We run a loan pool of powered arm exoskeleton orthoses for people with one partly paralysed arm, and we repair them ourselves.
We need a worn, battery-driven orthosis for the left arm that adds strength to what the wearer can still do.

1. Volume is 150 a year. Aim for €15,000 per complete unit.
2. The reference wearer measures 290 mm from shoulder to elbow and 250 mm from elbow to wrist. The upper arm is 86 mm across and the forearm 76 mm. We supply a trunk scan of each wearer.
3. With the arm straight and level it must carry, continuously, 20 N at the upper arm, 12 N at the forearm and 15 N at the hand. The hand figure includes a 1 kg object.
4. Powered movements:
   - shoulder lift 100°, at 45°/s
   - elbow 120°, at 60°/s
   - forearm rotation 70° palm down and 50° palm up, at 60°/s
   - the four fingers together 60°, at 50°/s
5. Forearm rotation and fingers each need 2 N m continuous and 3 N m peak.
6. The upper arm must stay free to swing 80° about the upright and 40° outward.
7. It must follow the wearer's own weak effort, without daily set-up by a therapist.
8. Worn mass is at most 4 kg. At the upper arm it may stand out sideways at most 80 mm from the skin, so that doorways and armchairs stay usable.
9. It must run 5 hours at a mean draw of 10 W.
10. On a stop or a flat battery the arm must not drop. The wearer's other hand must be able to lower it and free the limb, without power or tools.
11. It goes on a seated wearer in two separate loads, without tools.
12. Our technicians must reach battery and electronics with ordinary hex keys.
13. The maker is a small orthopaedic workshop with a machine room. It has two fitters and at most €10,000 for tooling.

**Design reasoning**

**What the joints carry**

I start with the arm straight and level, because that pose sizes everything above the wrist. The grip lies about 610 mm from the shoulder's lift axis. The wearer's loads give 20 × 0.20 + 12 × 0.37 + 15 × 0.61 = 17.6 N m. I estimate another 6 N m for the device's own weight, so the shoulder needs almost 24 N m. The elbow needs 12 × 0.08 + 15 × 0.32 = 5.8 N m, plus about 1.5 N m of own weight, or 7.3 N m. I rate the drives at 24 N m (35 peak) and 8 N m (12 peak).

**Where the motors go**

Motors on the back with cables down the arm would lighten what is lifted. A pulley that fits beside the shoulder has a radius of about 40 mm, so its cable would pull 600 N. That cable would also cross the joint where the arm parts from the harness. I put each motor on its own joint instead.

Lift is the only powered shoulder movement. A swivel pin and an outward hinge above it run free, and the wearer's own arm sets them. A second shoulder drive would add 0.36 kg in bearing, gear, motor and brake alone, nearly all of my mass reserve, and its price.

The battery rides on the upper arm. On the harness it would save the shoulder 0.37 N m, but it would need a plug across the swivel. With it on the arm no wire crosses the shoulder, and drawing one pin parts the two loads.

**Eighty millimetres outside the arm**

The upper cuff holds the skin 23 mm inside the plate that carries the drives. A planetary gearmotor on the axis fails at once: even the small one I use for the grip is 60 mm long, and 23 + 60 = 83 mm. A short strain wave set with a flat frameless motor fits. Both drives have the same build, size 17 at the shoulder and size 14 at the elbow, each 100:1.

The shoulder motor gives 0.4 N m, so 24 N m asks 60 % efficiency of the gear. The 35 N m peak, from 0.5 N m, asks 70 %. The elbow's 0.18 N m motor asks 44 %. The spring-applied brake sits inside the rotor cup. Behind the windings it would push the cover out by about 16 mm, from 71 to 87 mm.

Each output runs in one slim crossed roller bearing, 50 mm in bore at the shoulder and 40 mm at the elbow. It takes the tilt from limb and hand, which hang inboard of the drives. A 4 mm hardened dowel in an arc slot ends the travel. At the shoulder's peak it carries 35 / 0.0335 = 1,045 N, or 83 MPa in shear.

One 4 mm plate of 7075 aluminium, with ribs, seats both bearings in a single set-up. The covers outside it are 2 mm nylon and carry no arm load.

**Reading a weak push**

Skin electrodes would need placing every day. I hang each cuff on a beam load cell alone, and the hand on a two-axis cell. The finger plate and its sling hang on a fourth cell, so opening and closing effort both register. The hand cell lies 29 mm off the forearm's axis, so the controller adds side force times 29 mm to the torque reading. Otherwise a weight in the hand would read as a twist.

**Wrist and fingers**

A closed ring round the wrist would have a 76 mm bore, and a weak hand would have to be folded and pushed through it. I use an open arc of 210° on four rollers, with acetal pads against tilt. A gearmotor along the forearm turns it through a 22-tooth pinion and a steel rack cut as part of a 115-tooth wheel. That gives 0.45 × 5.23 = 2.35 N m before mesh losses, and 69°/s at the motor's rated 18 V.

The finger motor lies across the back of the hand and swings the fingers by a crank and link. On the knuckle axis its 60 mm would stand out beside the hand. Motor, crank bush and knuckle pivot share one aluminium frame, because the link pushes with up to 3 / 0.0108 = 280 N. Both motors are brushed and ready-geared, which suits the price.

**Making 150 a year**

There are seventeen different printed nylon parts. Seventeen moulds would not fit €10,000, so they are sintered in PA12. The torso shell follows each wearer's scan by the same route. Drive housings are turned from 7075 bar, then drilled and slotted. Spines, yoke, bracket and wrist arc are milled. Gear sets, motors, brakes, bearings, encoders, load cells and the battery are bought. The foam liners need simple pressing moulds that follow the wearer's shape.

**The seat on the harness**

The shoulder block stands on a 5 mm nylon seat. When the arm swings out it tries to peel off, so a tenon on its base reaches under a collar inside the shell. I estimate just under 40 MPa on the nylon at the 35 N m peak, against a yield of 42. This is the tightest spot I know of in the structure. The brake's 40 N m would make that about 45 MPa, and a torn seat drops the arm. It needs an aluminium seat, sized to leave the nylon round it at half its yield.

**Letting go without power**

The stop button has two contacts. One opens the motor supply. The other cuts the rail that holds the brakes open. Each brake has a lever behind a window in the rear of its housing. While a finger holds it over, the joint sinks, and a relay shorts the motor to slow it. Arm straps, hand strap and finger sling all peel open. The finger drive has no release of its own; the sling frees the fingers.

**Cables, assembly, repair**

Power and data cross the elbow in a rolling loop under its hub. One cable with slack runs from the forearm's tip to the hand. The hand and finger cells' signals are amplified in the hand and screened from the motor pair.

Each rotor is finished in the open with bearings, magnets and brake hub, and the motor housing then slides over it. Boards and covers follow, then forearm, hand, bracket and yoke. The battery comes out with its tray after one screw and one plug. Four more screws free the outer cover over the main and drive boards. All of these take a 2 mm hex key.

**Check against the brief**

- Price: not costed. Mould-free printing, two drives of one build and brushed gearmotors serve it.
- Volume: not shown. The hours of machining and fitting per unit must be added up, to see whether two fitters can build 150 a year.
- Wearer's sizes: the padded cuffs are met at 86 and 76 mm inside, and so is the 290 mm from shoulder to elbow. The 250 mm from elbow to wrist arc runs along a link that leans inward by 11°, so the arc sits 250 × cos 11° − 49 × sin 11° = 236 mm from the elbow's axis: missed by 14 mm. The link must grow by as much, and its fit is then to be tested.
- Carried load: to be tested. The shoulder has almost no margin at 24 N m, and its gear must reach 60 % when cold. The elbow has 8 N m against 7.3. My 6 N m for the device's own weight must be summed from weighed parts, and if load or gear then asks more, the shoulder needs a stronger motor.
- Ranges: met, with 110° lift, 130° elbow, 80° and 60° rotation, and 70° fingers, against 100°, 120°, 70° and 50°, and 60°. The elbow's arc slot ends at 130° because in the last 3° before 135° the forearm strap would dent the upper arm by about 4 mm, and a numb arm may not feel that pinch.
- Speeds: all to be tested. Both gearmotors have 18 V windings, which serve until the six cells are down to 3 V each; from a fuller pack the controller gives them no more than 18 V. Forearm rotation then runs at 60 × 6 / 5.23 = 69°/s. With a 24 V winding it would fall under 60 as soon as the pack is below 21 V. Shoulder and elbow need 750 and 1,000 rpm from their motors under load. With the link 7.2 mm from the crank's axis and 13.5 mm from the knuckle's, open fingers move at 16 × 6 × 7.2 / 13.5 = 51°/s, the slowest in the 60° asked for, and a thin margin. A 24 V winding would give them about 47 at the pack's 22.2 V. Only beyond those 60°, where the crank nears dead centre, do they slow to about 44°/s.
- Rotation and finger torque: to be tested. On the motors' ratings rotation has 2.35 N m continuous, and the fingers at mid-stroke, their lowest, 2.1 continuous and 3.1 peak. Friction may use up that margin; the fingers then need a stronger gearmotor that is no slower.
- Free swing: missed in some arm poses, where chest and hip end it early. Otherwise it is 90° and 45° between stops. I ask the loan pool whether the body may set the limit there.
- Following weak effort: to be tested with wearers.
- Mass: 3.6 kg by estimate, to be weighed. Stand-out: met, with 23 mm from skin to plate and 48 mm from there to the cover's face, 71 mm sideways against 80.
- Running time: to be tested when new, missed with age. A new pack gives 22.2 V × 2.3 Ah / 10 W = 5.1 h on paper, and cold or ageing cells will use up that margin. Worn to 80 % it lasts 4.1 h, so it needs 5 × 10 / 22.2 / 0.8 = 2.8 Ah, or 3.1 Ah with a tenth kept for cold. Cells 65 mm long instead of 50 can hold that, but the pack then grows from 54 to 69 mm across a cover that is 64 mm wide, so cover and tray have to be laid out anew.
- No drop: the brakes hold 40 and 12 N m through the gears, so the elbow is met with 12 against its load of 7.3, but the shoulder is missed until its seat is aluminium, fits over the wearer's shoulder and has held those 40 N m. Wrist and fingers rely on gear friction, to be tested.
- Freeing by the other hand: levers and peel-open straps provide it. The sinking speed, estimated at 20°/s at most, is to be tested.
- Two loads without tools: met by the swivel pin. The arm must rest on a table or the lap while the pin is drawn. Safe parting is missed if it is drawn sooner: the arm then hangs on a rim 0.6 mm high, which a jolt can clear. The yoke must hook deeper into the block until it is lifted out, and the block's roof must rise by as much to let it. Under a higher roof the unpinned yoke also tips further, so the depth has to be worked out together with the new seat, and tried.
- Hex-key access: met. The forearm's board also needs a 2.5 mm key, because its cuff comes off first, and a 1.5 mm one for its own screws, and the hand's cover a 1.3 mm one.
- Tooling: the liners' moulds, felt cutters, reaming and tapping jigs and a hobbing fixture, not costed. Fitting the moulds to each scan is labour I still have to price.

**What keeps the arm off its first wearer**

Four changes called for above are not in the model that follows yet: the aluminium seat under the shoulder block, the yoke's deeper hook with its higher roof, the longer forearm link, and the larger battery with its cover and tray. Each of them holds up its release. All added weight and reach must fit the shoulder's 24 N m, and the whole must stay within 4 kg.

design.py (build123d, millimetres) builds the pieces and their assembly, and ends with product, the parts list, where each made piece names the folder of its shop programs. Its other words: bodies: what moves as one, the first standing still; joins: how the copies of a body hold; joints: a tree, each at 0 in the pose drawn; stops: copies that meet at the end of a range; loops: pins that close a linkage; couples: gears, screws, belts and cables; cables: drawn only; order: each copy with the way it comes from, and how far; show: about six seconds of the product at work; stands: false if it is held, hung or bolted down; mounted: what a wall, door or bench holds; yearly: how many are made in a year; spec: the ratings, loads, sizes and flows of such a product; drives: what moves each axis; tools: tool points with their payload; unit: two parts of one bought reducer or screw; tolerances: datums, sizes and fits that matter, by piece. Part 1 of 5:

FILE: design.py
"""Powered arm orthosis for a left arm: harness, two passive shoulder axes, and drives for shoulder, elbow, wrist and grip."""
import functools
import math
from bisect import bisect
from itertools import accumulate
from types import SimpleNamespace

from build123d import *


# ---------------------------------------------------------------- skeleton
WORN_HEIGHT = 497.5  # top of the shoulder block over the finger tips
LEAN = 20  # the wearer's trunk, forward
BLOCK_TILT, BLOCK_ROLL = 12, -7  # shoulder block on the trunk
SWIVEL, OUTWARD, LIFT, ELBOW, WRIST, GRIP = 13, 11, 64, 41, 21, 37
SWIVEL_RANGE, OUTWARD_RANGE, LIFT_RANGE = (-20, 70), (0, 45), (2, 112)  # lift counts from the block's axis
ELBOW_RANGE, WRIST_RANGE, GRIP_RANGE = (0, 130), (10, 150), (0, 70)  # the wrist counts from palm down: 80 of pronation to 60 of supination
HINGE_X, HINGE_Z = 23, -14.5  # outward hinge from the top of the swivel
LIFT_OUT, LIFT_DROP = 17, 58  # shoulder axis from the outward hinge
UPPER_L, FORE_L = 290, 250  # shoulder to elbow, elbow to wrist arc
LINK_LEAN = 11  # the forearm link leans toward the arm
ARC_IN = 49  # centre of the wrist arc from the link's line
KNUCKLE = (90, -3, -13)

# ---------------------------------------------------------------- fasteners: head across, head height, key
HEADS = {"ISO4762": {2: (3.8, 2, 1.5), 2.5: (4.5, 2.5, 2), 3: (5.5, 3, 2.5), 4: (7, 4, 3)},
         "ISO7380": {3: (5.7, 1.65, 2), 4: (7.6, 2.2, 2.5)},
         "ISO10642": {2.5: (5.6, 1.55, 1.5), 3: (6.72, 1.86, 2), 4: (8.96, 2.48, 2.5)},
         "TAPPING": {2.2: (4.2, 1.8, 1.3), 2.9: (5.5, 2.4, 1.8)}}
PITCH = {2: 0.4, 2.5: 0.45, 3: 0.5, 4: 0.7, 6: 1}
CLEAR = {2: 2.4, 2.5: 2.9, 3: 3.4, 4: 4.5}
LEAD_IN, SLIP, TIGHT, BOND = 0.3, 0.04, 0.02, 0.05  # entry chamfer; on the diameter: a slip fit, a press fit, a bonded seat
PRINT_PLAY = 0.3

# ---------------------------------------------------------------- main drives
SPINE_T, RIB_H, RIB_W = 4, 11.7, 2
RING_Z, RING_W, RING_LAND, CLAMP_GAP = 3, 5, 1.6, 0.2  # crossed roller bearing: its place, width, the land that clamps each ring, and the gap left for the screws to draw
LIP_Z, WEB_Z = 9.2, 9.7  # top of the output flange's lip, underside of the gear housing's web
GEAR_TOP, GEAR_PILOT = 20.5, 2.5  # top of the circular spline; how far it stands in the motor housing
FLEX_BORE, FLEX_BOSS_T, WAVE_PLATE_T = 11, 2.5, 2
HUB_Z, HUB_PILOT, HUB_BORE, SPIGOT_H = -2.5, 18, 10, 2
STACK_Z, WINDING, RIM, AIR_GAP = 27.2, 3.5, 1.5, 0.6
CUP_WEB, CUP_WALL, CUP_HUB = 4, 1.2, 28
SHIELD_T, SHIELD_PLAY, FELT_OD, FELT_T = 0.5, 0.6, 34, 1  # shield and felt ring keep the gear's grease from the brake
CAP_Z, CAP_T, MOTOR_FLANGE_T, MOTOR_WALL = 42, 3, 3, 1.5
BRAKE_HUB_L, BRAKE_BORE = 9, 12
LEAD_SLOT, LEAD_SLOT_Z = 10, 40.4
JOURNAL, JOURNAL_OD, JOURNAL_W, JOURNAL_Z, JOURNAL_STOP = 4, 9, 4, (6, 40), 7.4  # 684 bearings of the rotor shaft
JOURNAL_SEAT = JOURNAL_OD + 0.01  # the outer rings slide in; the inner ones are pressed on the shaft
SHAFT_D, SHAFT_SEAT, SHAFT_COLLAR, SHAFT_FLAT = 5, 6, 8, 4.5
STOP_D, STOP_L, STOP_SEAT, STOP_OUT, STOP_AT, STOP_SLOT = 4, 16, 4.03, 6, 45, 4.4  # a hardened dowel, set with retaining compound
STOP_BACKING, STOP_FLOAT, STOP_PLACE = 4.05, 0.15, 0.1  # the gear housing backs the dowel in a radial slot, so that the bearing alone centres it: width, float each way, zone of each seat
RELEASE_SWING, RELEASE_Z, RELEASE_T, RELEASE_GROOVE = 12, 39.2, 1.5, 0.8  # the ring that opens a brake by hand
LUG_R, LUG_L, LUG_W, LUG_TOP = 20, 5.4, 5, 42.2
LEVER_W, LEVER_T, LEVER_CHEEK, LEVER_R, LEVER_FOOT, LEVER_WALL = 9, 3, 1.2, 38.5, 29, 1.3
THUMB_DISH_R, THUMB_DISH_HALF, THUMB_DISH_Z = 34, 9, (31, 42)  # in the lever's tip, behind a window in the lobe's rear wall
READER_W, READER_EAR, READER_L, READER_GAP, TRACK_H = 11, 8.5, 7.5, 0.4, 2.6
CLAMP_SCREWS, MOTOR_SCREWS, LINK_SCREWS, HUB_SCREWS, WAVE_SCREWS, BRAKE_SCREWS = 8, 4, 6, 3, 4, 3


def drive(**sizes):
    """One size of main drive, with the sizes that follow from its bearing and its gear set."""
    d = SimpleNamespace(**sizes)
    d.ring, d.clamp_pcd, d.motor_pcd, d.od = d.bore + 11, d.bore + 17, d.bore + 19, d.bore + 25
    d.opening, d.lip, d.cup_room = d.ring - 2 * RING_LAND, d.bore + 2 * RING_LAND, d.pitch + 2
    d.flex_z, d.seat_z, d.joint_z = GEAR_TOP - d.length, GEAR_TOP - d.spline, GEAR_TOP - GEAR_PILOT
    d.stack_top = STACK_Z + d.stack
    d.floor_z, d.spline_pcd, d.spigot, d.track = min(d.flex_z, LIP_Z), d.gear - 6, d.boss_pcd + 6.5, d.bore + 6
    return d


SHOULDER_DRIVE = drive(bore=50, gear=60, pitch=43.2, length=12.5, spline=5, spline_n=8, boss=27, boss_pcd=19.5, boss_n=8, wave_pcd=21, wave_bore=15,
                       stack=10, gap=46, rotor=38, brake=34, brake_l=17, brake_pcd=24, link_pcd=40, stop_at=STOP_AT, release_at=120)  # short strain wave set, size 17
ELBOW_DRIVE = drive(bore=40, gear=50, pitch=35.6, length=11, spline=4.5, spline_n=6, boss=23, boss_pcd=17, boss_n=6, wave_pcd=17, wave_bore=11,
                    stack=8, gap=37, rotor=30, brake=26, brake_l=15, brake_pcd=20, link_pcd=32, stop_at=STOP_AT + 180, release_at=240)  # short strain wave set, size 14
RATIO = 100

# ---------------------------------------------------------------- upper housing; x down the arm, y to the rear, z outward
LOBE_R, LOBE_L, LOBE_CORNER, FLANK = 41, 73, 6, 15
WAIST_FRONT, NECK_R = -23, 60
INNER_Z, SEAM_Z, WAIST_Z, LOBE_Z = -2, 18, 36, 48
INNER_EDGE, WAIST_EDGE, LOBE_EDGE = 4, 9, 5
WALL, SPINE_INSET = 2, 3
POST_AT, POST_W, POST_D, POST_TOP, POST_FACE, POST_PITCH = 32, 16, 8, 29, 38.2, 9
SHELL_SCREW_Z = (12, 24)
HANDLE_PATH = [(61, -14, 0), (123, -49, 29), (187, -34, 28), (225, -14, 0)]
HANDLE_W, HANDLE_T, HANDLE_Z = 24, 21, 16
TENON_X, TENON_Y, TENON_W = (69, 223), -14, 14
START_AT, START_D, START_L, START_PROUD = 36, 8, 9, 1.3  # along the handle; the button's plug passes its hole, and its cap lies below its bezel
TRAY_X, TRAY_Y, TRAY_Z, TRAY_FRONT = (102, 216), 22, 12, -17.5
TRAY_WALL, TRAY_EAR, TRAY_EAR_TOP, TRAY_LEAD = 1.5, 10, 27, 1
SCOOP_X, SCOOP_W, SCOOP_DEEP, SCOOP_FLOOR = (108, 166), 5, 2.2, 1.4
PACK = (110, 54, 19)  # six 18500 cells side by side, with their protection board across one end
PACK_LEAD, TRAY_NOTCH = (105.6, -12, 16.5), (113, -7)  # the pack's lead leaves its end, and drops through the tray's front corner
BUTTON_AT, BUTTON_D, BUTTON_BEZEL, BUTTON_TILT, BUTTON_SEAT, BUTTON_L = (90, -11, 37), 16, 22, 18, 7, 18
SWITCH_AT, SWITCH_D, SWITCH_L, SWITCH_PROUD = (86, 9, WAIST_Z), 6, 11, 3.5  # on and off
PUSH_TRAVEL, PUSH_BEZEL = 1, 1.5
SOCKET_AT, SOCKET_D, SOCKET_L = (81, LOBE_R, 23), 6, 11  # for the charger, in the rear wall
# Load cells: size, holes along and across, the length and wall of the flexures, and whether they read across their thickness
CUFF_CELL = SimpleNamespace(size=(50, 20, 10), along=(4, 12, 38, 46), across=(-5.5, 5.5), window=17, wall=2.5, flat=False)
HAND_CELL = SimpleNamespace(size=(48, 18, 7), along=(4, 12, 36, 44), across=(-4.5, 4.5), window=15, wall=4.5, flat=False)
FINGER_CELL = SimpleNamespace(size=(50, 12, 5), along=(4, 11, 39, 46), across=(0,), window=14, wall=1, flat=True)
CELL_PAD, CELL_RELIEF = 16, 0.3  # only the two ends bear
UPPER_CELL = (128, 4)
RIBS = [(83, 207, WAIST_FRONT + SPINE_INSET + RIB_W / 2), (45, 245, LOBE_R - SPINE_INSET - RIB_W / 2)]
WINDOWS, WINDOW_Y, WINDOW_R = [(94, 124), (146, 198)], (-8, 25), 6
MAIN_BOARD, MAIN_BOARD_AT, MAIN_HOLES = (126, 52, 1.6), (147, 9, 5.5), [(x, y) for x in (-59, 0, 59) for y in (-22, 22)]
DRIVE_BOARD, DRIVE_HOLES, DRIVE_BOARD_Z = (31, 52, 1.6), [(0, -22), (0, 22)], 24
DRIVE_BOARD_AT = (56.5, 9.5)
MAIN_PLUGS = dict(battery=(-20, 18), button=(-49, 6), power=(-59, 1), start=(-59, 11), charge=(-51, 17), shoulder=(-58.3, -11), elbow=(58.3, -8), forearm=(58.3, 8), cell=(20, -6))
DRIVE_PLUGS = dict(motor=(-9.5, 0), hall=(10.5, 0), bus=(9.5, 0), encoder=(-11, 0))  # the last two hang underneath
CABLE_SLOT_R, CABLE_SLOT, CABLE_SLOT_W = 35.5, (122, 156), 4  # the bus leaves for the forearm

# ---------------------------------------------------------------- cuffs
PAD_T, PAD_END, CRADLE_FLOOR, STRAP_T, STRAP_W = 3, 70, 5, 1.5, 30  # a pad ends short of its cradle's screws
UPPER_CUFF = SimpleNamespace(centre=(8, -66), r=50, wall=4, x=(152, 252), span=(-112, 115), strap_x=196, corner=26, loops=(-48, 16), patch=0, rib=(61, 7, 44, (158, 179)), under=-10.5)
FORE_CUFF = SimpleNamespace(centre=(8, -56.5), r=44, wall=3, x=(42, 144), span=(-100, 110), strap_x=98, corner=14, loops=(-90, 26), patch=1.5, rib=(61, 4, 20, (58, 128)), under=-12.2)
# A cuff's rib swells on its back up to the height "under": angle, height, radius and length
DRIVER_D, SCREW_SEAT = 5, 6.2  # a driver reaches the cradle's screws through its far wall
LAP, LAP_SPAN = STRAP_T + 0.1, (-108, -58)  # webbing that lies on itself; where the upper strap's hook-and-loop ends do so
CINCH, LIP_BEND = 4, 2.5  # a strap bends over its cradle's lips, and is drawn so far into the limb; the two pass each other at full flexion
PATCH_SPAN, PATCH_W, HEM_L, STRAP_TAIL = (-82, 18), 25, 12, 36  # the forearm strap's hook patch, sewn hem and free end
STRAP_BAR, STRAP_BAR_D, HORN_T, HORN_PLAY, NOTCH_Y = (-20.5, 4), 5, 3.5, 1, -15.5  # the bar that holds the forearm strap stands free of the link, in y and z of the link

# ---------------------------------------------------------------- forearm link; x along it, y to its underside, z outward
# Rows: x, top, bottom, z of the top's edge, y and z of the ridge, z of the belly.
LINK_ROWS = [(0, -30, 40, 4, 20, 30, 24), (45, -26, 40, 5, 20, 28, 22), (90, -21, 35, 7, 17, 23, 17),
             (140, -19, 28, 10, 6, 22, 15), (200, -19, 23.5, 11, -3, 22, 14), (262.5, -19, 23.5, 11, -4, 22, 14)]
LINK_INNER, LINK_SEAM, LINK_CAP_T, HUB_COVER_Z = -11, 1, 3, -11
LINK_SPINE_T, LINK_SPINE_Z, LINK_SPINE_Y, LINK_SPINE_R, LINK_ROOT_L = 3, -8.5, (-13.2, 19.5), 33, 36
LINK_RIB_W, LINK_RIB_TOP, LINK_RIB_ENDS, LINK_SCREW_SEAT = 2.5, 4, (174, 216), 6.5
LINK_WINDOW, LINK_FORK = ((108, 158), (-6, 12)), (226, 8.4)  # the wrist reader's lead passes the fork
LINK_BOSSES = [(70, 24.5), (171.5, -6), (171.5, 8)]
FORE_CELL = (48, 2)
FORE_BOARD, FORE_BOARD_AT, FORE_HOLES = (68, 27, 1), (133, 2.5, 4.5), [(-30.5, -10.5), (30.5, 8)]
FORE_PLUGS = dict(bus=(-29.3, 4), cell=(-18, 9.5), lamps=(-8, 9.5), wrist=(4, 9.5), hand=(19, 9.5))
LAMPS_X, LAMP_Z, LAMP_D = (216, 202), -2, 3
DIMPLES_X, DIMPLE_D, DIMPLE_DEEP = (228, 190), 5, 0.4  # on each side of the lamps
TIE_OUT, TIE_W, TIE_T, TIE_HEAD, TIE_TAIL = 13, 2.5, 1, (3.5, 4.5, 4), 5  # the tie on the orange cable, from the link's tip

# ---------------------------------------------------------------- wrist; z along the forearm, x toward the link
ARC_R, ARC_W, ARC_SPAN = (38, 46.8), 17, (-34, 176)
TRACK_R, TRACK_W, TRACK_DEEP, OVERRUN = 42.4, 6.1, 4.6, 1  # the tracks' ends are the stops, so far past the range
RACK_R, RACK_W, RACK_GROOVE, RACK_SHORT = 43, 5, 5.1, 15  # half a ring at most goes into the groove
MODULE, RACK_TEETH, PINION_TEETH, BACKLASH = 0.8, 115, 22, 0.06
PINION_X, PINION_W, PINION_HUB = MODULE * (RACK_TEETH + PINION_TEETH) / 2, 4.4, 12
END_CAP_T, END_CAP_R, END_SCREW_R = 4, 49.5, 40.4
ROLLER, ROLLER_COLLAR, ROLLER_ANGLE = (3, 6, 4), 0.3, 18  # needle cam followers: stud, outside, width
SCALE_W, SCALE_T, SCALE_PAST, ARC_READER, ARC_READER_W, ARC_READER_GAP = 4.4, 0.4, 12, (39.9, 44.3), 8.8, 0.7  # the wrist's absolute scale lies in a track
CHEEK_Z, CHEEK_T, CARRIAGE_T, CARRIAGE_W, CARRIAGE_R = 9.6, 3, 4.5, 16.5, 38
CHEEK_SCREW, PILLAR_Y, PILLAR_R = (51.5, 13), 10, 47.3
SLIDE_T, SLIDE_ANGLE, SLIDE_SCREW_AT, WING_CORNER, WING_BLEND = 1, 30, 10, 1.5, 2.1  # the pads reach well past the rollers, on wings of carriage and cheek
FOOT_L, FOOT_H, FOOT_Y, FOOT_SCREWS, PINION_SCREW_Z = 16, 6, 12.4, (4, 12), -5.4
GEARMOTOR_D, GEARMOTOR_L, GEARMOTOR_BOSS, GEARMOTOR_PCD, GEARMOTOR_SHAFT, GEARMOTOR_FLAT = 22, 60, 10, 17, 6, 5.5
WRIST_SHAFT, GRIP_SHAFT, GEARMOTOR_SEAT, MOTOR_SCREW_SEAT = (16, 16), (18, 11), 2.5, 4.2  # a shaft's length, and where its flat ends
ROD_Y, ROD_T, ROD_W, ROD_HEAD, ROD_SCREW = 36.5, 6, 11, 18, 4.5
ROD_END_T = 4  # where it lies on the load cell

# ---------------------------------------------------------------- hand; x toward the fingers, y to the palm, z to the little finger
HAND_CELL_X, POD_SEAT_Y, HAND_RIB = 48, -26.5, ((80, 97.5), 21.5)  # a rib across the shell's back carries load cell, pod and grip frame
HAND_ROWS = ((19, -24, 30, -38, 34, 2.6), (45, -24, 32, -45, 40, 3), (72, -24, 26, -46, 42, 3.4), (98, -22, 20, -44, 42, 3.4))
HAND_WALL, HAND_FLOOR, PALM_Y = 2.5, 3, 14  # the palm's side is open, and a strap shuts it
HAND_BARS, HAND_BAR_Y, HAND_BAR_D, HAND_EAR_T = (-42.5, 36.5), 19, 4, 2.5
HAND_STRAP_X, HAND_STRAP_W, HAND_STRAP_R, HAND_STRAP_Y = 32.5, 20, 55, 29
THUMB_AT, THUMB_WAY, THUMB_R, THUMB_WALL, THUMB_L = (30, 22, -29), (0.83, 0.55, -0.08), 14, 3, (22, 62)
THUMB_WEB_Z, SADDLE_X, SADDLE_Z = (-47.5, -41), 98, -17  # they lead the thumb's load back to the grip frame
POD_PROFILE = [(76, -54, 10), (86, -46, 18), (100, -47, 4), (101, -35.5, 0), (66, -35.5, 0)]
POD_Z, POD_WALL, POD_FLOOR_Y, POD_BEVEL, POD_FOOT_D = (-54, 28), 1.6, -33.5, 2.5, 6.4
POD_FEET, FRAME_FEET = [(83, -13.5), (88, 17)], [(92.5, -21), (92.5, -30), (85.5, -25.5)]  # a driver reaches them past the thumb's trough
GRIP_AXIS, GRIP_FACE_Z, GRIP_WALL_T, GRIP_WALL_R, GRIP_MOTOR_TURN = (85, -48), -34, 4, 13.5, 54
FRAME_X, TONGUE_T, OUTBOARD_Z, OUTBOARD_R = (70, 86, 96), 5.5, (-52, -48), 6.2
CRANK_R, CRANK_HUB, CRANK_TIP, CRANK_T, CRANK_Z, HORN_R, HORN_ANGLE = 10.5, 6.3, 3.5, 5, -44.4, 15, -40
GRIP_LINK_L, GRIP_LINK_W, GRIP_LINK_EYE, GRIP_LINK_T, GRIP_LINK_Z = 46, 5, 8, 2, -46.65
LINK_PIN, KNUCKLE_PIN = (4, 2.5, 3, 4, 7, 1.5), (8, 12, 6, 5, 13, 2.5)  # shoulder screws: shoulder, its length, thread, its length, head, its height
DOWEL, GRIP_MAGNET, GRIP_READER = (3, 10), (8.4, 2), (5, 5, 3)  # a hardened dowel; the ring magnet on the crank and its reader
HAND_BOARD, HAND_BOARD_AT, BOARD_GUIDE = (48, 15, 1), (68.8, -50.5, -1), 1  # it stands behind the motor, with its ends in two guides
HAND_PLUGS = dict(cell=(-17.5, 3.4), finger=(-8.4, 3.4), out=(2, 5))
JUNCTION, JUNCTION_Z, SLEEVE = (5, 5, 14), -2, (3, 4.2, 4)  # plug and relief sleeves of the orange cable
KNUCKLE_CHEEK_Z, FINGER_ARM_Z, FINGER_HUB_Z, KNUCKLE_BOSS, FINGER_HUB = (-48, -43), (-45.8, -38), -36.2, 7.5, 8.5
FINGER_BAR, BAR_ROOF, CELL_PLAY = ((22, 42), (-18, -8), 47), 4, 0.7  # the plate and its sling hang on the load cell in the bar, and clear the frame all round
FINGER_PLATE = [(23, -8, 38), (42, -8, 38), (60, -5, 37), (74, 1, 34), (83, 9, 31)]  # x, y of the crest, half width
FINGER_PLATE_Z, FLUTES, FLUTE_DEEP, FINGER_PLATE_T, BRIDGE_Y = 3, 4, 2.5, 2.2, -2.2
FINGER_CHEEKS, SLING_W, SLING_X, SLING_Y, SLING_SCREWS_Y, SLING_HOLE = ((-37.3, -34.3), (42, 45)), 25, 34, 19, (3.5, 9.5), 2.5
SLING_PATCH = ((-6, 13), 1)  # the hook patch that the sling's free end clings to

# ---------------------------------------------------------------- shoulder mount; x outward, y to the rear, z up from the block's top
BLOCK_OUTLINE = [(0, 14, 13), (-8, 0, 14), (0, -14, 13), (9, 0, 13)]
BLOCK_T, BLOCK_EDGE, BASE_Z, BASE_T, SEAT_T, BACKING_T = 5.3, 2, -22.4, 7.6, 5, 2
BASE_TENON, BASE_TENON_WAY = [(-13.5, 24, -3.5), (-20, 17, 6), (-24, 7.5, -3.5)], 140  # the base reaches under the shell's collar, which holds it down when the arm is swung out
YOKE_SEAT, YOKE_SEAT_D, BLOCK_DOWELS = 0.6, 18.3, [(21, 97), (17.5, 213)]  # the yoke drops into its seat and stays there unpinned; the dowels take the roof's load
DOWEL_PLACE = 0.02  # the zone that holds each dowel hole, from the swivel's bore
BLOCK_SCREW_R, BLOCK_SCREWS, BASE_SCREW, SPACER = 16.8, (115, 155, 195), -45, (4.3, 8)
PIN_D, PIN_HEAD, PIN_HEAD_T, PIN_HEAD_R, PIN_SINK, PIN_STUD, PIN_BOSS = 10, 19, 2, 4, 1.5, 8, (8, 1)
PIN_NECK, PIN_NECK_H = 13, 2.5  # finger and thumb get under the head
DETENT_Z, DETENT_FLANK, DETENT_D, PLUNGER_R = -26.5, 35, 6, 4.1  # a vee whose flanks lift the ball
YOKE_Z, YOKE_HUB, YOKE_BACK, YOKE_OUT, YOKE_HALF, YOKE_EDGE = (-21.9, -7.1), 11, 8.5, 30, 28, 6
HINGE_D, LEG_T, LEG_Y = 8, 7, 29.1
HINGE_STOP_R, HINGE_STOP_AT, HINGE_STOP_SEAT = 11.5, 195, 8.5
PLATE_T, PLATE_R, PLATE_TOP, PLATE_SINK, PLATE_SLOT = 8, 38, -25, 3.5, 4
LEG_BOSS, LEG_INSIDE, LEG_OUTSIDE = 8, (-22, 30), (-30, 32)  # the legs' arch: x and radius

# ---------------------------------------------------------------- harness; rows run down the trunk: depth, front, back, right, left, fullness, and the share of the bridge's thickness
TRUNK_ROWS = ((-48, -2, 62, -280, -120, 2.2, 0), (-20, -14, 68, -330, -70, 2.2, 0.3), (8, -26, 72, -362, -38, 2.2, 1), (32, -40, 78, -406, 6, 2.3, 1), (55, -56, 88, -414, 14, 2.3, 0.9),
              (90, -90, 100, -386, -14, 2.4, 0.65), (140, -118, 108, -360, -40, 2.7, 0.35), (210, -126, 108, -352, -48, 2.8, 0.12), (290, -110, 100, -345, -55, 2.8, 0), (370, -98, 95, -340, -60, 2.8, 0))
BRIDGE_T, BRIDGE_INSET, BRIDGE_DEPTH, CUSHION_T = 7, 6, 200, 7  # shell and padding thicken inward over the shoulder
SHELL_T, LINER_T, LINER_RIM, SHELL_HEM = 3, 5, 15, -342
COLLAR_W, COLLAR_SUNK, COLLAR_SKIN = 20, 2, 3  # a collar round the block's seat: its width, its depth below the padding's face, and the foam of the rim that covers it
FINS, FIN_Y, FIN_TOP = [(0, 70, 6), (-31, 66, -4)], 4, -3  # angle, length, height of the tip
ARMHOLE = [(40, -225, 0), (-22, -182, -34), (2, -92, -60), (40, -32, 0)]
ARMPIT = [(-5, -160, 30), (3, -98, 40)]
FRONT_EDGE = [(-40, 60, 0), (-25, -85, 105), (-216, -285, -150), (-76, SHELL_HEM, 0)]
BACK_EDGE = [(-40, 60, 0), (-30, -190, 140), (-165, SHELL_HEM, 0)]
WEB_W, WEB_T, STRAP_END, CHEST_PAD_W, CHEST_PAD_T = 25, 1.5, 11, 40, 3
CHEST_AT, CHEST_TILT, CHEST_SLOPE, CHEST_BUCKLE = (-133, -89, -72), 25, 15, (48, 7, 33)
BUCKLE_RIVETS, PLATE_NOSE, LATCH_BAR, PULL_X, PULL_D, KEEPER = (-10, 9), -22, ((4, 14), (-8, 8)), -34, 11, ((-43, -20), (-14.5, 14.5))
TAB_CORNER, D_RING, D_RING_AT = 7, (18, 2.5), 40
WASHER = (3.2, 9, 0.8)  # ISO 7093 M3, on the straps' ends
CHEST_PATH = [(-14, 0.75, 0), (-178, 45.75, -45), (-160, 173, -60), (6, 226, 0)]
CHEST_TAB_PATH, CHEST_TAB_TURN = [(14, 0.75, 0), (26, 30.75, 30), (84, 35, 0)], -10
CHEST_PAD_X, DIAL_X, DIAL_D, DIAL_H = (-178, -46), -159, 30, 9
WAIST_AT, WAIST_BUCKLE = (-132, -104, -322), (48, 8, 32)
WAIST_PATH = [(-66, -3.75, 0), (-20, -1.5, 2.25), (-135, 70.75, -70), (-135, 132, -70), (0, 202, 0)]
WAIST_TAB_PATH = [(14, 0.75, 0), (25, 20.75, 20), (69, 45, 0)]

# ---------------------------------------------------------------- frames of the links
TORSO = Pos(0, 0, WORN_HEIGHT) * Rot(LEAN, 0, 0)
ON_TRUNK = Rot(BLOCK_TILT, BLOCK_ROLL, 0)
BLOCK = TORSO * ON_TRUNK
YOKE = BLOCK * Rot(0, 0, -SWIVEL)
HINGE_PIN = YOKE * Pos(HINGE_X, 0, HINGE_Z)
HINGE = HINGE_PIN * Rot(0, -OUTWARD, 0)
BRACKET = HINGE * Pos(LIFT_OUT, 0, -LIFT_DROP) * Rot(0, 90, 0)
ARM = BRACKET * Rot(0, 0, -LIFT)
AT_ELBOW = Pos(UPPER_L, 0, 0) * Rot(0, 0, 180)
FORE = ARM * Pos(UPPER_L, 0, 0) * Rot(0, 0, -ELBOW)
LEANING = Rot(0, LINK_LEAN, 0)
LINK = FORE * LEANING
AXIAL = Location(Plane((0, 0, 0), (0, 0, 1), (1, 0, 0)))
AT_WRIST = Pos(FORE_L, 0, -ARC_IN) * AXIAL
CARRIAGE = LINK * AT_WRIST
ARC = CARRIAGE * Rot(0, 0, -WRIST)
RING = ARC * AXIAL.inverse()
FINGER = RING * Pos(*KNUCKLE) * Rot(0, 0, GRIP)
CHEST = Pos(*CHEST_AT) * Rot(-CHEST_TILT, 0, 0) * Rot(0, -CHEST_SLOPE, 0)
CHEST_TAB = CHEST * Rot(0, CHEST_TAB_TURN, 0)
WAIST = Pos(*WAIST_AT)
FLIP = Rot(180, 0, 0)
UP = (Align.CENTER, Align.CENTER, Align.MIN)


# ---------------------------------------------------------------- drawing aids
def polar(r, angle):
    return r * math.cos(math.radians(angle)), r * math.sin(math.radians(angle))


def circle_of(pcd, count, start=0):
    return [polar(pcd / 2, start + 360 * k / count) for k in range(count)]


def facing(point, way):
    """A place at the point, with its z along the way."""
    return Location(Plane(tuple(point), z_dir=tuple(way)))


def tangents(circles):
    """The straight runs of a line laid round circles (x, y, r) in turn: to the left round r > 0, to the right round r < 0, through a corner at r = 0."""
    runs = []
    for (x0, y0, r0), (x1, y1, r1) in zip(circles, circles[1:]):
        heading = math.atan2(y1 - y0, x1 - x0) - math.asin((r1 - r0) / math.hypot(x1 - x0, y1 - y0))
        right = Vector(math.sin(heading), -math.cos(heading))
        runs.append((Vector(x0, y0) + right * r0, Vector(x1, y1) + right * r1))
    return runs


def laid_round(circles, closed=False):
    """That line as edges."""
    runs = tangents([*circles, circles[0]] if closed else circles)
    edges = []
    for k, (a, b) in enumerate(runs):
        edges.append(Edge.make_line(a, b))
        if closed or k + 1 < len(runs):
            c = runs[(k + 1) % len(runs)][0]
            if (c - b).length > 1e-6:
                edges.append(Edge.make_tangent_arc(b, (b - a).normalized(), c))
    return edges


def contour(circles, inset=0):
    """The face inside a closed line laid counterclockwise round the circles."""
    return Face(Wire(laid_round([(x, y, r - inset) for x, y, r in circles], True)))


def strip(path, t):
    """The section of a strap, t thick, whose middle is laid round the circles."""
    runs, sides = tangents(path), []
    for off in (t / 2, -t / 2):
        ends = [p + (b - a).normalized().rotate(Axis.Z, -90) * off for p, (a, b) in ((runs[0][0], runs[0]), (runs[-1][1], runs[-1]))]
        sides.append((ends, laid_round([(ends[0].X, ends[0].Y, 0), *((x, y, r + off) for x, y, r in path[1:-1]), (ends[1].X, ends[1].Y, 0)])))
    return Face(Wire([*sides[0][1], *sides[1][1], *(Edge.make_line(a, b) for a, b in zip(sides[0][0], sides[1][0]))]))


def sector(r0, r1, a0, a1):
    """Part of a ring, counterclockwise from a0 to a1."""
    arcs = [Edge.make_three_point_arc(*(polar(r, a) for a in (a0, (a0 + a1) / 2, a1))) for r in (r0, r1)]
    return Face(Wire([*arcs, *(Edge.make_line(polar(r0, a), polar(r1, a)) for a in (a0, a1))]))


def arc_slot(r, a0, a1, width):
    with BuildSketch() as slot:
        SlotArc(Edge.make_three_point_arc(*(polar(r, a) for a in (a0, (a0 + a1) / 2, a1))), width)
    return slot.face()


def raised(face, z0, z1):
    """The face drawn out from z0 to z1."""
    return Solid.extrude(Pos(0, 0, z0) * face, (0, 0, z1 - z0))


def slab(x, y, z):
    return Solid.make_box(x[1] - x[0], y[1] - y[0], z[1] - z[0], Plane((x[0], y[0], z[0])))


def rod(d, z0, z1, at=(0, 0)):
    return Solid.make_cylinder(d / 2, z1 - z0, Plane((*at, z0)))


def broken(profile):
    """A turned profile of (diameter, z) corners; a third number breaks that corner."""
    points = []
    for before, (d, z, *edge), after in zip([profile[-1], *profile], profile, [*profile[1:], profile[0]]):
        for other in (before, after) if edge else ():
            step = edge[0] / math.hypot((other[0] - d) / 2, other[1] - z)
            points.append((d + (other[0] - d) * step, z + (other[1] - z) * step))
        points += [] if edge else [(d, z)]
    return points


def turned(profile):
    """The solid of revolution of that profile."""
    return Solid.revolve(Face(Wire.make_polygon([(d / 2, 0, z) for d, z in broken(profile)])), 360, Axis.Z)


def tube(d0, d1, z0, z1):
    return turned([(d0, z0), (d1, z0), (d1, z1), (d0, z1)])


def hole(at, way, d, depth, tap=0, sink=0, ream=False):
    """A drilled hole from the point along the way. tap: the length of its thread; sink: the screw that its countersink takes. Reamed holes have a lead-in."""
    mouth = HEADS["ISO10642"][sink][0] if sink else (d + 2 * LEAD_IN) * ream
    return SimpleNamespace(at=Vector(at), way=Vector(way).normalized(), d=d, depth=depth, tap=tap, sink=mouth, ream=ream)


def tapped(at, way, d, length, through=False):
    """A tapped hole; a blind one is drilled four pitches deeper."""
    return hole(at, way, d, length + (0 if through else 4 * PITCH[d]), tap=length)


def placed(at, holes):
    """Those holes, moved to that place."""
    return [SimpleNamespace(**{**vars(h), "at": (at * Pos(h.at)).position, "way": (at * Pos(h.way)).position - at.position}) for h in holes]


def into(h, deep=0):
    """Where a screw sits that goes into that hole, with its head so far below the mouth."""
    return facing(h.at + h.way * deep, -h.way)


def bar(x0, x1, y, width):
    """A strip along x with round ends."""
    return contour([(x0, y, width / 2), (x1, y, width / 2)])


def panel(x, y, r):
    """A rectangle with round corners."""
    return contour([(x[0] + r, y[0] + r, r), (x[1] - r, y[0] + r, r), (x[1] - r, y[1] - r, r), (x[0] + r, y[1] - r, r)])


def disc(r, at=(0, 0)):
    return Face(Wire.make_circle(r, Plane((*at, 0))))


def spun(profile, holes=()):
    """A turned piece with its holes."""
    with BuildPart() as part:
        add(turned(profile))
        if holes:
            add(drilled(holes), mode=Mode.SUBTRACT)
    return part.part


def plate(face, z0, z1, holes=()):
    """A flat piece with its holes."""
    with BuildPart() as part:
        add(raised(face, z0, z1))
        if holes:
            add(drilled(holes), mode=Mode.SUBTRACT)
    return part.part


def ring(d0, d1, z0, z1):
    return spun([(d0, z0), (d1, z0), (d1, z1), (d0, z1)])


def drilled(holes):
    """The room that those holes take; threads stand at their major diameter."""
    rooms = []
    for h in holes:
        core = h.d - PITCH[h.d] if 0 < h.tap < h.depth else h.d
        mouth = [(h.sink, 0), (h.d, (h.sink - h.d) / 2)] if h.sink else [(h.d, 0)]
        step = [(h.d, h.tap), (core, h.tap)] if core < h.d else []
        rooms.append(facing(h.at, h.way) * turned([(0, 0), *mouth, *step, (core, h.depth), (0, h.depth)]))
    return rooms


DOWN, OUT = (0, 0, -1), (0, 0, 1)


# ---------------------------------------------------------------- sculpted bodies
def section(x, y0, y1, z0, z1, n):
    """The outline across X at x: y0 to y1 wide, z0 to z1 high. n: 2 an ellipse, 3 full, 6 nearly square."""
    y, half, mid, edges = (y0 + y1) / 2, (y1 - y0) / 2, (z0 + z1) / 2, []
    for high in (z1 - mid, z0 - mid):
        turns = [k * math.pi / 400 for k in range(401)]
        rise = [abs(math.sin(t)) ** (2 / n) if 0 < k < 400 else 0 for k, t in enumerate(turns)]
        fine = [Vector(x, y + half * math.copysign(abs(math.cos(t)) ** (2 / n), math.cos(t)), mid + high * r) for t, r in zip(turns, rise)]
        run = [0, *accumulate((b - a).length for a, b in zip(fine, fine[1:]))]
        spots = [(bisect(run, s := run[-1] * k / 12) - 1, s) for k in range(1, 12)]
        points = [fine[0], *(fine[i] + (fine[i + 1] - fine[i]) * ((s - run[i]) / (run[i + 1] - run[i])) for i, s in spots), fine[-1]]
        ways = [Vector(0, 0, way * high).normalized() * (run[-1] / 12) for way in (1, -1)]
        edges.append(Edge.make_spline(points, ways, parameters=list(range(13)), scale=False))
    return Wire(edges)


def even(rows, count):
    """Rows at even steps, on curves that pass through the given ones and never overshoot them."""
    steps = [math.hypot(b[0] - a[0], max(abs(v - u) for u, v in zip(a[1:5], b[1:5]))) for a, b in zip(rows, rows[1:])]
    rates = [[(v - u) / h for u, v in zip(a, b)] for a, b, h in zip(rows, rows[1:], steps)]
    slopes = [rates[0], *([2 * p * q / (p + q) if p * q > 0 else 0 for p, q in zip(a, b)] for a, b in zip(rates, rates[1:])), rates[-1]]
    out = []
    for i in range(count):
        s, k = i * sum(steps) / (count - 1), 0
        while k < len(steps) - 1 and s > steps[k]:
            s, k = s - steps[k], k + 1
        t, h = s / steps[k], steps[k]
        out.append([(1 + 2 * t) * (1 - t) ** 2 * a + t * (1 - t) ** 2 * h * p + t * t * (3 - 2 * t) * b + t * t * (t - 1) * h * q for a, b, p, q in zip(rows[k], rows[k + 1], slopes[k], slopes[k + 1])])
    return out


@functools.cache
def body(rows, wall=0.0, count=14, past=0.0, at=Plane.XY, more=0):
    """A smooth solid along X through rows (x, y0, y1, z0, z1, n). With wall: the room inside, which runs past both ends; a row's last number is its share of more wall."""
    rows = even(rows, count)
    slope = lambda k, i: (rows[min(k + 1, count - 1)][i] - rows[max(k - 1, 0)][i]) / (rows[min(k + 1, count - 1)][0] - rows[max(k - 1, 0)][0])
    rows = [[r[0], *(r[i] + (wall + more * r[-1]) * math.hypot(1, slope(k, i)) * (1 if i % 2 else -1) for i in range(1, 5)), r[5]] for k, r in enumerate(rows)]
    rows[0][0] -= past
    rows[-1][0] += past
    return Solid.make_loft([at * section(*r) for r in rows])


# ---------------------------------------------------------------- bought fasteners, bearings and bushes
def key_socket(across, top, depth):
    with BuildSketch() as hexagon:
        RegularPolygon(across / 2, 6, major_radius=False)
    return raised(hexagon.face(), top - depth, top)


@functools.cache
def make_screw(kind, d, length):
    across, height, key = HEADS[kind][d]
    top = 0 if kind == "ISO10642" else height
    head = [(d, -height), (across, 0)] if kind == "ISO10642" else [(d, 0), (across, 0), (across, height)]
    with BuildPart() as screw:
        add(turned([(0, -length), (d, -length, (0.35 if kind == "TAPPING" else 0.12) * d), *head, (0, top)]))
        if top:
            fillet(screw.edges().group_by(Axis.Z)[-1], 0.1 * d if kind == "ISO4762" else min(0.8 * height, across / 2 - 0.65 * key))
        add(key_socket(key, top, 0.55 * height), mode=Mode.SUBTRACT)
    return screw.part


@functools.cache
def make_set_screw(d, length):
    with BuildPart() as screw:
        add(turned([(0, -length), (d, -length, 0.12 * d), (d, 0), (0, 0)]))
        add(key_socket(d / 2, 0, 1.2), mode=Mode.SUBTRACT)
    return screw.part


@functools.cache
def make_shoulder_screw(d, length, thread, thread_l, head, head_h):
    with BuildPart() as screw:
        add(turned([(0, -thread_l), (thread, -thread_l, 0.3), (thread, 0), (d - SLIP, 0), (d - SLIP, length), (head, length), (head, length + head_h, 0.3), (0, length + head_h)]))
        add(key_socket(d / 2, length + head_h, head_h), mode=Mode.SUBTRACT)
    return screw.part


@functools.cache
def make_dowel(d, length):
    return spun([(0, 0), (d, 0, d / 10), (d, length, d / 10), (0, length)])


@functools.cache
def make_insert(d, length):
    return ring(d, d + 1, -length, 0)


@functools.cache
def make_standoff(d, across, length, stud=0):
    with BuildPart() as standoff:
        add(key_socket(across, length, length))
        if stud:
            add(rod(d, -stud, 0))
        add(rod(d, 2 if stud else 0, length), mode=Mode.SUBTRACT)
    return standoff.part


@functools.cache
def make_bush(bore, length, flange):
    """Flanged plain bush; its flange, 1 thick, seats on z = 0."""
    return spun([(bore, 1 - length), (bore + 2, 1 - length, LEAD_IN), (bore + 2, 0), (flange, 0), (flange, 1), (bore, 1, LEAD_IN)])


def make_journal_inner():
    return ring(JOURNAL, 5.6, 0, JOURNAL_W)


def make_journal_outer():
    return spun([(5.9, 0), (JOURNAL_OD, 0, 0.15), (JOURNAL_OD, JOURNAL_W, 0.15), (5.9, JOURNAL_W)])


def cell_points(cell, end, at=(0, 0)):
    """The screw holes in the first (0) or second (1) end of a load cell that lies at that place."""
    return [(at[0] + x, at[1] + y) for x in cell.along[2 * end:2 * end + 2] for y in cell.across]


def cell_outline(cell, at, play):
    return panel((at[0] - play, at[0] + cell.size[0] + play), (at[1] - cell.size[1] / 2 - play, at[1] + cell.size[1] / 2 + play), 1)


def make_load_cell(cell):
    """A gauged beam: one end is screwed down, and all the load goes through the other."""
    length, width, thick = cell.size
    room = (thick if cell.flat else width) - 2 * cell.wall
    with BuildPart() as beam:
        add(slab((0, length), (-width / 2, width / 2), (0, thick)))
        with BuildSketch(Plane((length / 2, 0, thick / 2), (1, 0, 0), (0, 1, 0) if cell.flat else OUT)):
            RectangleRounded(cell.window, room, room / 3)
        extrude(amount=width, both=True, mode=Mode.SUBTRACT)
        if not cell.flat:
            add([slab((CELL_PAD, length - CELL_PAD), (-width, width), (z - CELL_RELIEF, z + CELL_RELIEF)) for z in (0, thick)], mode=Mode.SUBTRACT)
        add([rod(3, 0, thick, at) for end in (0, 1) for at in cell_points(cell, end)], mode=Mode.SUBTRACT)
    return beam.part


def make_lamp():
    """A domed LED; its flange lies behind the wall."""
    with BuildPart() as lamp:
        add(turned([(0, -WALL - 1), (LAMP_D + 0.8, -WALL - 1), (LAMP_D + 0.8, -WALL - 0.1), (LAMP_D, -WALL - 0.1), (LAMP_D, 1), (0, 1)]))
        fillet(lamp.edges().group_by(Axis.Z)[-1], 1)
    return lamp.part


def make_push_case(d, length):
    """A small push button's body and bezel; its cap travels in the room behind the bezel."""
    deep = -1 - PUSH_TRAVEL
    return spun([(0, -length), (d, -length, LEAD_IN), (d, 0), (d + PUSH_BEZEL, 0), (d + PUSH_BEZEL, PUSH_BEZEL, 0.5), (d - 2.4, PUSH_BEZEL), (d - 2.4, 0), (d - 1.4, 0), (d - 1.4, deep), (0, deep)])


def make_push_cap(d, proud):
    return spun([(0, -1), (d - 1.5, -1), (d - 1.5, 0), (d - 2.5, 0), (d - 2.5, proud, 0.5), (0, proud)])


def flatted(d, flat):
    """The section of a shaft with one flat, toward x."""
    return disc(d / 2) - Pos(flat, 0) * Face.make_rect(d, 2 * d)


GEARMOTOR_HOLES, FLAT_R = circle_of(GEARMOTOR_PCD, 3), GEARMOTOR_FLAT - GEARMOTOR_SHAFT / 2


def make_gearmotor_case():
    """Brushed motor with planetary gearhead; its face is z = 0."""
    d, n = GEARMOTOR_D, GEARMOTOR_L
    return spun([(0, -n), (d - 2, -n, 0.5), (d - 2, 6 - n), (d, 6 - n, 0.4), (d, 0, 0.3), (GEARMOTOR_BOSS, 0), (GEARMOTOR_BOSS, 2), (GEARMOTOR_SHAFT + 0.06, 2), (GEARMOTOR_SHAFT + 0.06, -6), (0, -6)],
                [hole((*at, 0), DOWN, 2, 4.5) for at in GEARMOTOR_HOLES])


def make_gearmotor_shaft(length, flat_end):
    with BuildPart() as shaft:
        add(turned([(0, -5.9), (GEARMOTOR_SHAFT - 0.02, -5.9), (GEARMOTOR_SHAFT - 0.02, length, LEAD_IN), (0, length)]))
        add(slab((FLAT_R, 4), (-4, 4), (3.5, flat_end)), mode=Mode.SUBTRACT)
    return shaft.part


# ---------------------------------------------------------------- main drives: what is made
RING_TOP, CUP_TOP, WAVE_TOP, MOTOR_TOP = RING_Z + RING_W, GEAR_TOP + CUP_WEB, GEAR_TOP - SHIELD_T, CAP_Z + CAP_T
WAVE_Z, HOUSING_Z, HUB_FLOOR = WAVE_TOP - WAVE_PLATE_T, SPINE_T + CLAMP_GAP, RING_Z - SPIGOT_H - 2 * CLAMP_GAP


def clamp_points(d):
    return circle_of(d.clamp_pcd, CLAMP_SCREWS, 180 / CLAMP_SCREWS)


def motor_points(d):
    return circle_of(d.motor_pcd, MOTOR_SCREWS, STOP_AT - 10)  # between the stop pin and a clamp screw


def spline_points(d):
    return circle_of(d.spline_pcd, d.spline_n)


def boss_points(d):
    return circle_of(d.boss_pcd, d.boss_n)


def link_points(d):
    return circle_of(d.link_pcd, LINK_SCREWS)


def hub_points(d):
    return circle_of(d.link_pcd, HUB_SCREWS, 180 / LINK_SCREWS)


def wave_points(d):
    return circle_of(d.wave_pcd, WAVE_SCREWS)


def brake_points(d):
    return circle_of(d.brake_pcd, BRAKE_SCREWS, 180)


def stop_point(d):
    return polar(d.clamp_pcd / 2, d.stop_at)


def gear_housing(d):
    """Stands on the output bearing's outer ring, clear of the spine, so that its screws clamp the ring. Holds the circular spline, and backs the stop pin."""
    profile = [(d.ring, HOUSING_Z, LEAD_IN), (d.od, HOUSING_Z, LEAD_IN), (d.od, d.joint_z, LEAD_IN), (d.gear, d.joint_z, LEAD_IN), (d.gear, d.seat_z), (d.cup_room, d.seat_z, LEAD_IN),
               (d.cup_room, WEB_Z), (d.opening, WEB_Z), (d.opening, RING_TOP), (d.ring, RING_TOP)]
    holes = [tapped((*at, HOUSING_Z), OUT, 3, 7) for at in clamp_points(d)] + [tapped((*at, d.joint_z), DOWN, 3, 6) for at in motor_points(d)]
    return profile, holes + [tapped((*at, d.seat_z), DOWN, 3, d.seat_z - WEB_Z, True) for at in spline_points(d)]


def output_flange(d):
    """Hangs in the output bearing by its lip, clear of the hub, so that their screws clamp the inner ring. Carries the flexspline on a pilot, and seats the rotor's front bearing."""
    foot, under, pilot, seat = RING_Z - SPIGOT_H, RING_Z + CLAMP_GAP, d.flex_z + 2, d.bore - 0.01
    face = [(d.cup_room, LIP_Z), (d.cup_room, d.flex_z)] if d.flex_z < LIP_Z else [(d.boss, LIP_Z), (d.boss, d.flex_z)]
    profile = [(JOURNAL_STOP, foot), (d.spigot - SLIP, foot, LEAD_IN), (d.spigot - SLIP, under), (seat, under, LEAD_IN), (seat, RING_TOP), (d.lip, RING_TOP), (d.lip, LIP_Z), *face,
               (FLEX_BORE - SLIP, d.flex_z), (FLEX_BORE - SLIP, pilot, 0.2), (JOURNAL_SEAT, pilot, LEAD_IN), (JOURNAL_SEAT, JOURNAL_Z[0]), (JOURNAL_STOP, JOURNAL_Z[0])]
    holes = [tapped((*at, d.floor_z), DOWN, 3, d.floor_z - under, True) for at in link_points(d) + hub_points(d)]
    return profile, holes + [tapped((*at, d.flex_z), DOWN, 3, d.flex_z - foot, True) for at in boss_points(d)]


def output_hub(d):
    """Clamps the bearing's inner ring, carries the encoder's ring, and centres the link."""
    floor, pilot = HUB_FLOOR, HUB_PILOT - SLIP
    profile = [(HUB_BORE, HUB_Z - SPIGOT_H), (pilot, HUB_Z - SPIGOT_H, LEAD_IN), (pilot, HUB_Z), (d.track, HUB_Z, LEAD_IN), (d.track, 0), (d.lip, 0), (d.lip, RING_Z, LEAD_IN),
               (d.spigot, RING_Z, LEAD_IN), (d.spigot, floor), (HUB_BORE, floor)]
    return profile, [hole((*at, HUB_Z), OUT, CLEAR[3], RING_Z - HUB_Z, sink=sink) for points, sink in ((link_points(d), 0), (hub_points(d), 3)) for at in points]


def rotor_cup(d):
    """Carries the magnet ring outside and the wave generator below; the felt ring runs on its hub, and the brake lies inside it."""
    pilot, seat, inside = d.wave_bore - SLIP, d.rotor - BOND, d.rotor - 2 * CUP_WALL
    profile = [(SHAFT_SEAT, WAVE_Z + 0.2, LEAD_IN), (pilot, WAVE_Z + 0.2, LEAD_IN), (pilot, WAVE_TOP), (CUP_HUB, WAVE_TOP, LEAD_IN), (CUP_HUB, GEAR_TOP + 2), (d.rotor + 2, GEAR_TOP + 2, LEAD_IN),
               (d.rotor + 2, STACK_Z), (seat, STACK_Z), (seat, d.stack_top, LEAD_IN), (inside, d.stack_top), (inside, CUP_TOP), (SHAFT_SEAT, CUP_TOP, LEAD_IN)]
    return profile, [tapped((*at, WAVE_TOP), OUT, 3, CUP_TOP - WAVE_TOP, True) for at in wave_points(d)]

def motor_housing(d):
    """The stator is bonded in it; its cap carries the brake and the rotor's rear bearing."""
    wall, top, boss, seat_top = d.gear + 2 * MOTOR_WALL, d.joint_z + MOTOR_FLANGE_T, BRAKE_BORE - SLIP, JOURNAL_Z[1] + JOURNAL_W + 0.2
    profile = [(d.gear, d.joint_z, LEAD_IN), (d.od, d.joint_z, LEAD_IN), (d.od, top, LEAD_IN), (wall, top), (wall, MOTOR_TOP, 0.5), (JOURNAL_STOP, MOTOR_TOP), (JOURNAL_STOP, seat_top), (JOURNAL_SEAT, seat_top),
               (JOURNAL_SEAT, JOURNAL_Z[1], 2 * LEAD_IN), (boss, JOURNAL_Z[1]), (boss, CAP_Z), (d.gear - 2, CAP_Z), (d.gear - 2, d.stack_top), (d.gear, d.stack_top)]
    holes = [hole((*at, top), DOWN, CLEAR[3], MOTOR_FLANGE_T) for at in motor_points(d)]
    return profile, holes + [hole((*at, MOTOR_TOP), DOWN, CLEAR[2.5], CAP_T, sink=2.5) for at in brake_points(d)]


def rotor_shaft():
    front, rear, seat, hub = JOURNAL_Z[0] + JOURNAL_W, JOURNAL_Z[1], SHAFT_SEAT + TIGHT, CUP_TOP + 1.5
    return [(0, JOURNAL_Z[0]), (JOURNAL, JOURNAL_Z[0], LEAD_IN), (JOURNAL, front), (SHAFT_D, front), (SHAFT_D, WAVE_Z), (seat, WAVE_Z, LEAD_IN), (seat, CUP_TOP), (SHAFT_COLLAR, CUP_TOP), (SHAFT_COLLAR, hub),
            (SHAFT_D, hub), (SHAFT_D, rear, 0.2), (JOURNAL, rear), (JOURNAL, rear + JOURNAL_W, LEAD_IN), (0, rear + JOURNAL_W)]


@functools.cache
def make_rotor_shaft():
    with BuildPart() as shaft:
        add(turned(rotor_shaft()))
        add(slab((SHAFT_FLAT - SHAFT_D / 2, 4), (-4, 4), (CUP_TOP + 2.5, JOURNAL_Z[1])), mode=Mode.SUBTRACT)  # drives the brake's hub
    return shaft.part


STOP_SLOT_TOP, STOP_MOUTH = STOP_L - STOP_OUT + 1.5, STOP_BACKING + 2 * LEAD_IN


def stop_backing(d):
    return Rot(0, 0, d.stop_at) * bar(d.clamp_pcd / 2 - STOP_FLOAT, d.clamp_pcd / 2 + STOP_FLOAT, 0, STOP_BACKING)


def slotted_gear_housing(d):
    with BuildPart() as housing:
        add(spun(*gear_housing(d)))
        add(raised(stop_backing(d), HOUSING_Z, STOP_SLOT_TOP), mode=Mode.SUBTRACT)
        add(Pos(*stop_point(d), HOUSING_Z) * turned([(0, 0), (STOP_MOUTH, 0), (STOP_MOUTH - 2, 1), (0, 1)]), mode=Mode.SUBTRACT)
    return housing.part


def release_rest(d):
    """Where the brake's spring holds its release ring."""
    return Rot(0, 0, d.release_at - RELEASE_SWING / 2)


def lever_slot(d):
    """Its sides end the swing of the brake's lever."""
    r = LEVER_W / 2 + 0.1
    return release_rest(d) * contour([(LUG_R, 0, r), (d.od, 0, r), (*polar(d.od, RELEASE_SWING), r), (*polar(LUG_R, RELEASE_SWING), r)])


def slotted_motor_housing(d):
    with BuildPart() as housing:
        add(spun(*motor_housing(d)))
        add(raised(lever_slot(d), LEAD_SLOT_Z, MOTOR_TOP), mode=Mode.SUBTRACT)
        add(raised(panel((d.gear / 2 - 6, d.od), (-LEAD_SLOT / 2, LEAD_SLOT / 2), 3.5), LEAD_SLOT_Z, MOTOR_TOP), mode=Mode.SUBTRACT)  # leads of motor and brake
    return housing.part


def shield_outline(d):
    """Lies under the circular spline's screws, and shuts the gear's room up to the rotor's hub."""
    return disc(d.gear / 2 - SHIELD_PLAY / 2) - disc(CUP_HUB / 2 + SHIELD_PLAY) - [disc(CLEAR[3] / 2, at) for at in spline_points(d)]


def make_shoulder_grease_shield():
    return plate(shield_outline(SHOULDER_DRIVE), 0, SHIELD_T)


def make_elbow_grease_shield():
    return plate(shield_outline(ELBOW_DRIVE), 0, SHIELD_T)


def felt_outline():
    return disc(FELT_OD / 2) - disc(CUP_HUB / 2)


@functools.cache
def make_felt_ring():
    return plate(felt_outline(), 0, FELT_T)


def make_shoulder_gear_housing():
    return slotted_gear_housing(SHOULDER_DRIVE)


def make_elbow_gear_housing():
    return slotted_gear_housing(ELBOW_DRIVE)


def make_shoulder_output_flange():
    return spun(*output_flange(SHOULDER_DRIVE))


def make_elbow_output_flange():
    return spun(*output_flange(ELBOW_DRIVE))


def make_shoulder_output_hub():
    return spun(*output_hub(SHOULDER_DRIVE))


def make_elbow_output_hub():
    return spun(*output_hub(ELBOW_DRIVE))


def make_shoulder_rotor_cup():
    return spun(*rotor_cup(SHOULDER_DRIVE))


def make_elbow_rotor_cup():
    return spun(*rotor_cup(ELBOW_DRIVE))


def make_shoulder_motor_housing():
    return slotted_motor_housing(SHOULDER_DRIVE)


def make_elbow_motor_housing():
    return slotted_motor_housing(ELBOW_DRIVE)


LEVER_TOP, WINDOW_HALF = LUG_TOP + LEVER_T, THUMB_DISH_HALF + RELEASE_SWING / 2
SHUTTER_HALF = WINDOW_HALF + RELEASE_SWING / 2 + 2
LEVER_SCREW = hole((LUG_R, 0, LEVER_TOP), DOWN, CLEAR[2.5], LEVER_T, sink=2.5)


@functools.cache
def make_brake_lever():
    """A finger in its dish pushes it up the arm, and the joint sinks for as long as it is held; its shutter keeps the window closed."""
    with BuildPart() as lever:
        add(raised(bar(LUG_R, LEVER_R, 0, LEVER_W), LUG_TOP, LEVER_TOP))
        add(raised(bar(LUG_R, LEVER_R, 0, LEVER_W), LUG_TOP - LEVER_CHEEK, LUG_TOP) & slab((LUG_R - LUG_L / 2, LUG_R + LUG_L / 2), (-LEVER_W, LEVER_W), (0, LUG_TOP)))
        add(slab((0, LEVER_R), ((-LUG_W - PRINT_PLAY) / 2, (LUG_W + PRINT_PLAY) / 2), (0, LUG_TOP)), mode=Mode.SUBTRACT)  # its cheeks straddle the lug
        add(raised(sector(LEVER_R - LEVER_WALL, LEVER_R + 1, -SHUTTER_HALF, SHUTTER_HALF), LEVER_FOOT, LUG_TOP + 1.5))
        add(raised(sector(THUMB_DISH_R - LEVER_WALL, LEVER_R + 1, -THUMB_DISH_HALF - 2.5, THUMB_DISH_HALF + 2.5), LEVER_FOOT, LEVER_TOP))
        add(turned([(0, LEVER_FOOT), (2 * LEVER_R, LEVER_FOOT), (2 * LEVER_R, LEVER_TOP, 1.5), (0, LEVER_TOP)]), mode=Mode.INTERSECT)
        add([raised(sector(THUMB_DISH_R, LOBE_R, -THUMB_DISH_HALF, THUMB_DISH_HALF), *THUMB_DISH_Z), *drilled([LEVER_SCREW])], mode=Mode.SUBTRACT)
    return lever.part


# ---------------------------------------------------------------- main drives: what is bought
def make_inner_ring(d):
    return spun([(d.bore, RING_Z, 0.15), (d.bore + 5.3, RING_Z), (d.bore + 5.3, RING_TOP), (d.bore, RING_TOP, 0.15)])


def make_outer_ring(d):
    return spun([(d.bore + 5.5, RING_Z), (d.ring, RING_Z, 0.15), (d.ring, RING_TOP, 0.15), (d.bore + 5.5, RING_TOP)])


def make_circular_spline(d):
    profile = [(d.pitch + 0.2, d.seat_z), (d.gear - TIGHT, d.seat_z, LEAD_IN), (d.gear - TIGHT, GEAR_TOP, LEAD_IN), (d.pitch + 0.2, GEAR_TOP)]
    return spun(profile, [hole((*at, GEAR_TOP), DOWN, CLEAR[3], d.spline) for at in spline_points(d)])


def make_flexspline(d):
    top, floor, inside = d.flex_z + FLEX_BOSS_T, d.flex_z + 0.6, d.pitch - 1.2
    profile = [(FLEX_BORE, d.flex_z), (d.boss, d.flex_z), (d.boss, floor), (d.pitch, floor, 0.3), (d.pitch, WAVE_TOP), (inside, WAVE_TOP), (inside, floor + 0.5), (d.boss, floor + 0.5), (d.boss, top), (FLEX_BORE, top)]
    return spun(profile, [hole((*at, top), DOWN, CLEAR[3], FLEX_BOSS_T) for at in boss_points(d)])


def make_wave_generator(d):
    outside, cam = d.pitch - 1.3, d.wave_pcd + 7
    profile = [(d.wave_bore, WAVE_Z), (cam, WAVE_Z), (cam, d.seat_z), (outside, d.seat_z, LEAD_IN), (outside, WAVE_TOP), (d.wave_bore, WAVE_TOP)]
    return spun(profile, [hole((*at, WAVE_Z), OUT, CLEAR[3], WAVE_PLATE_T) for at in wave_points(d)])
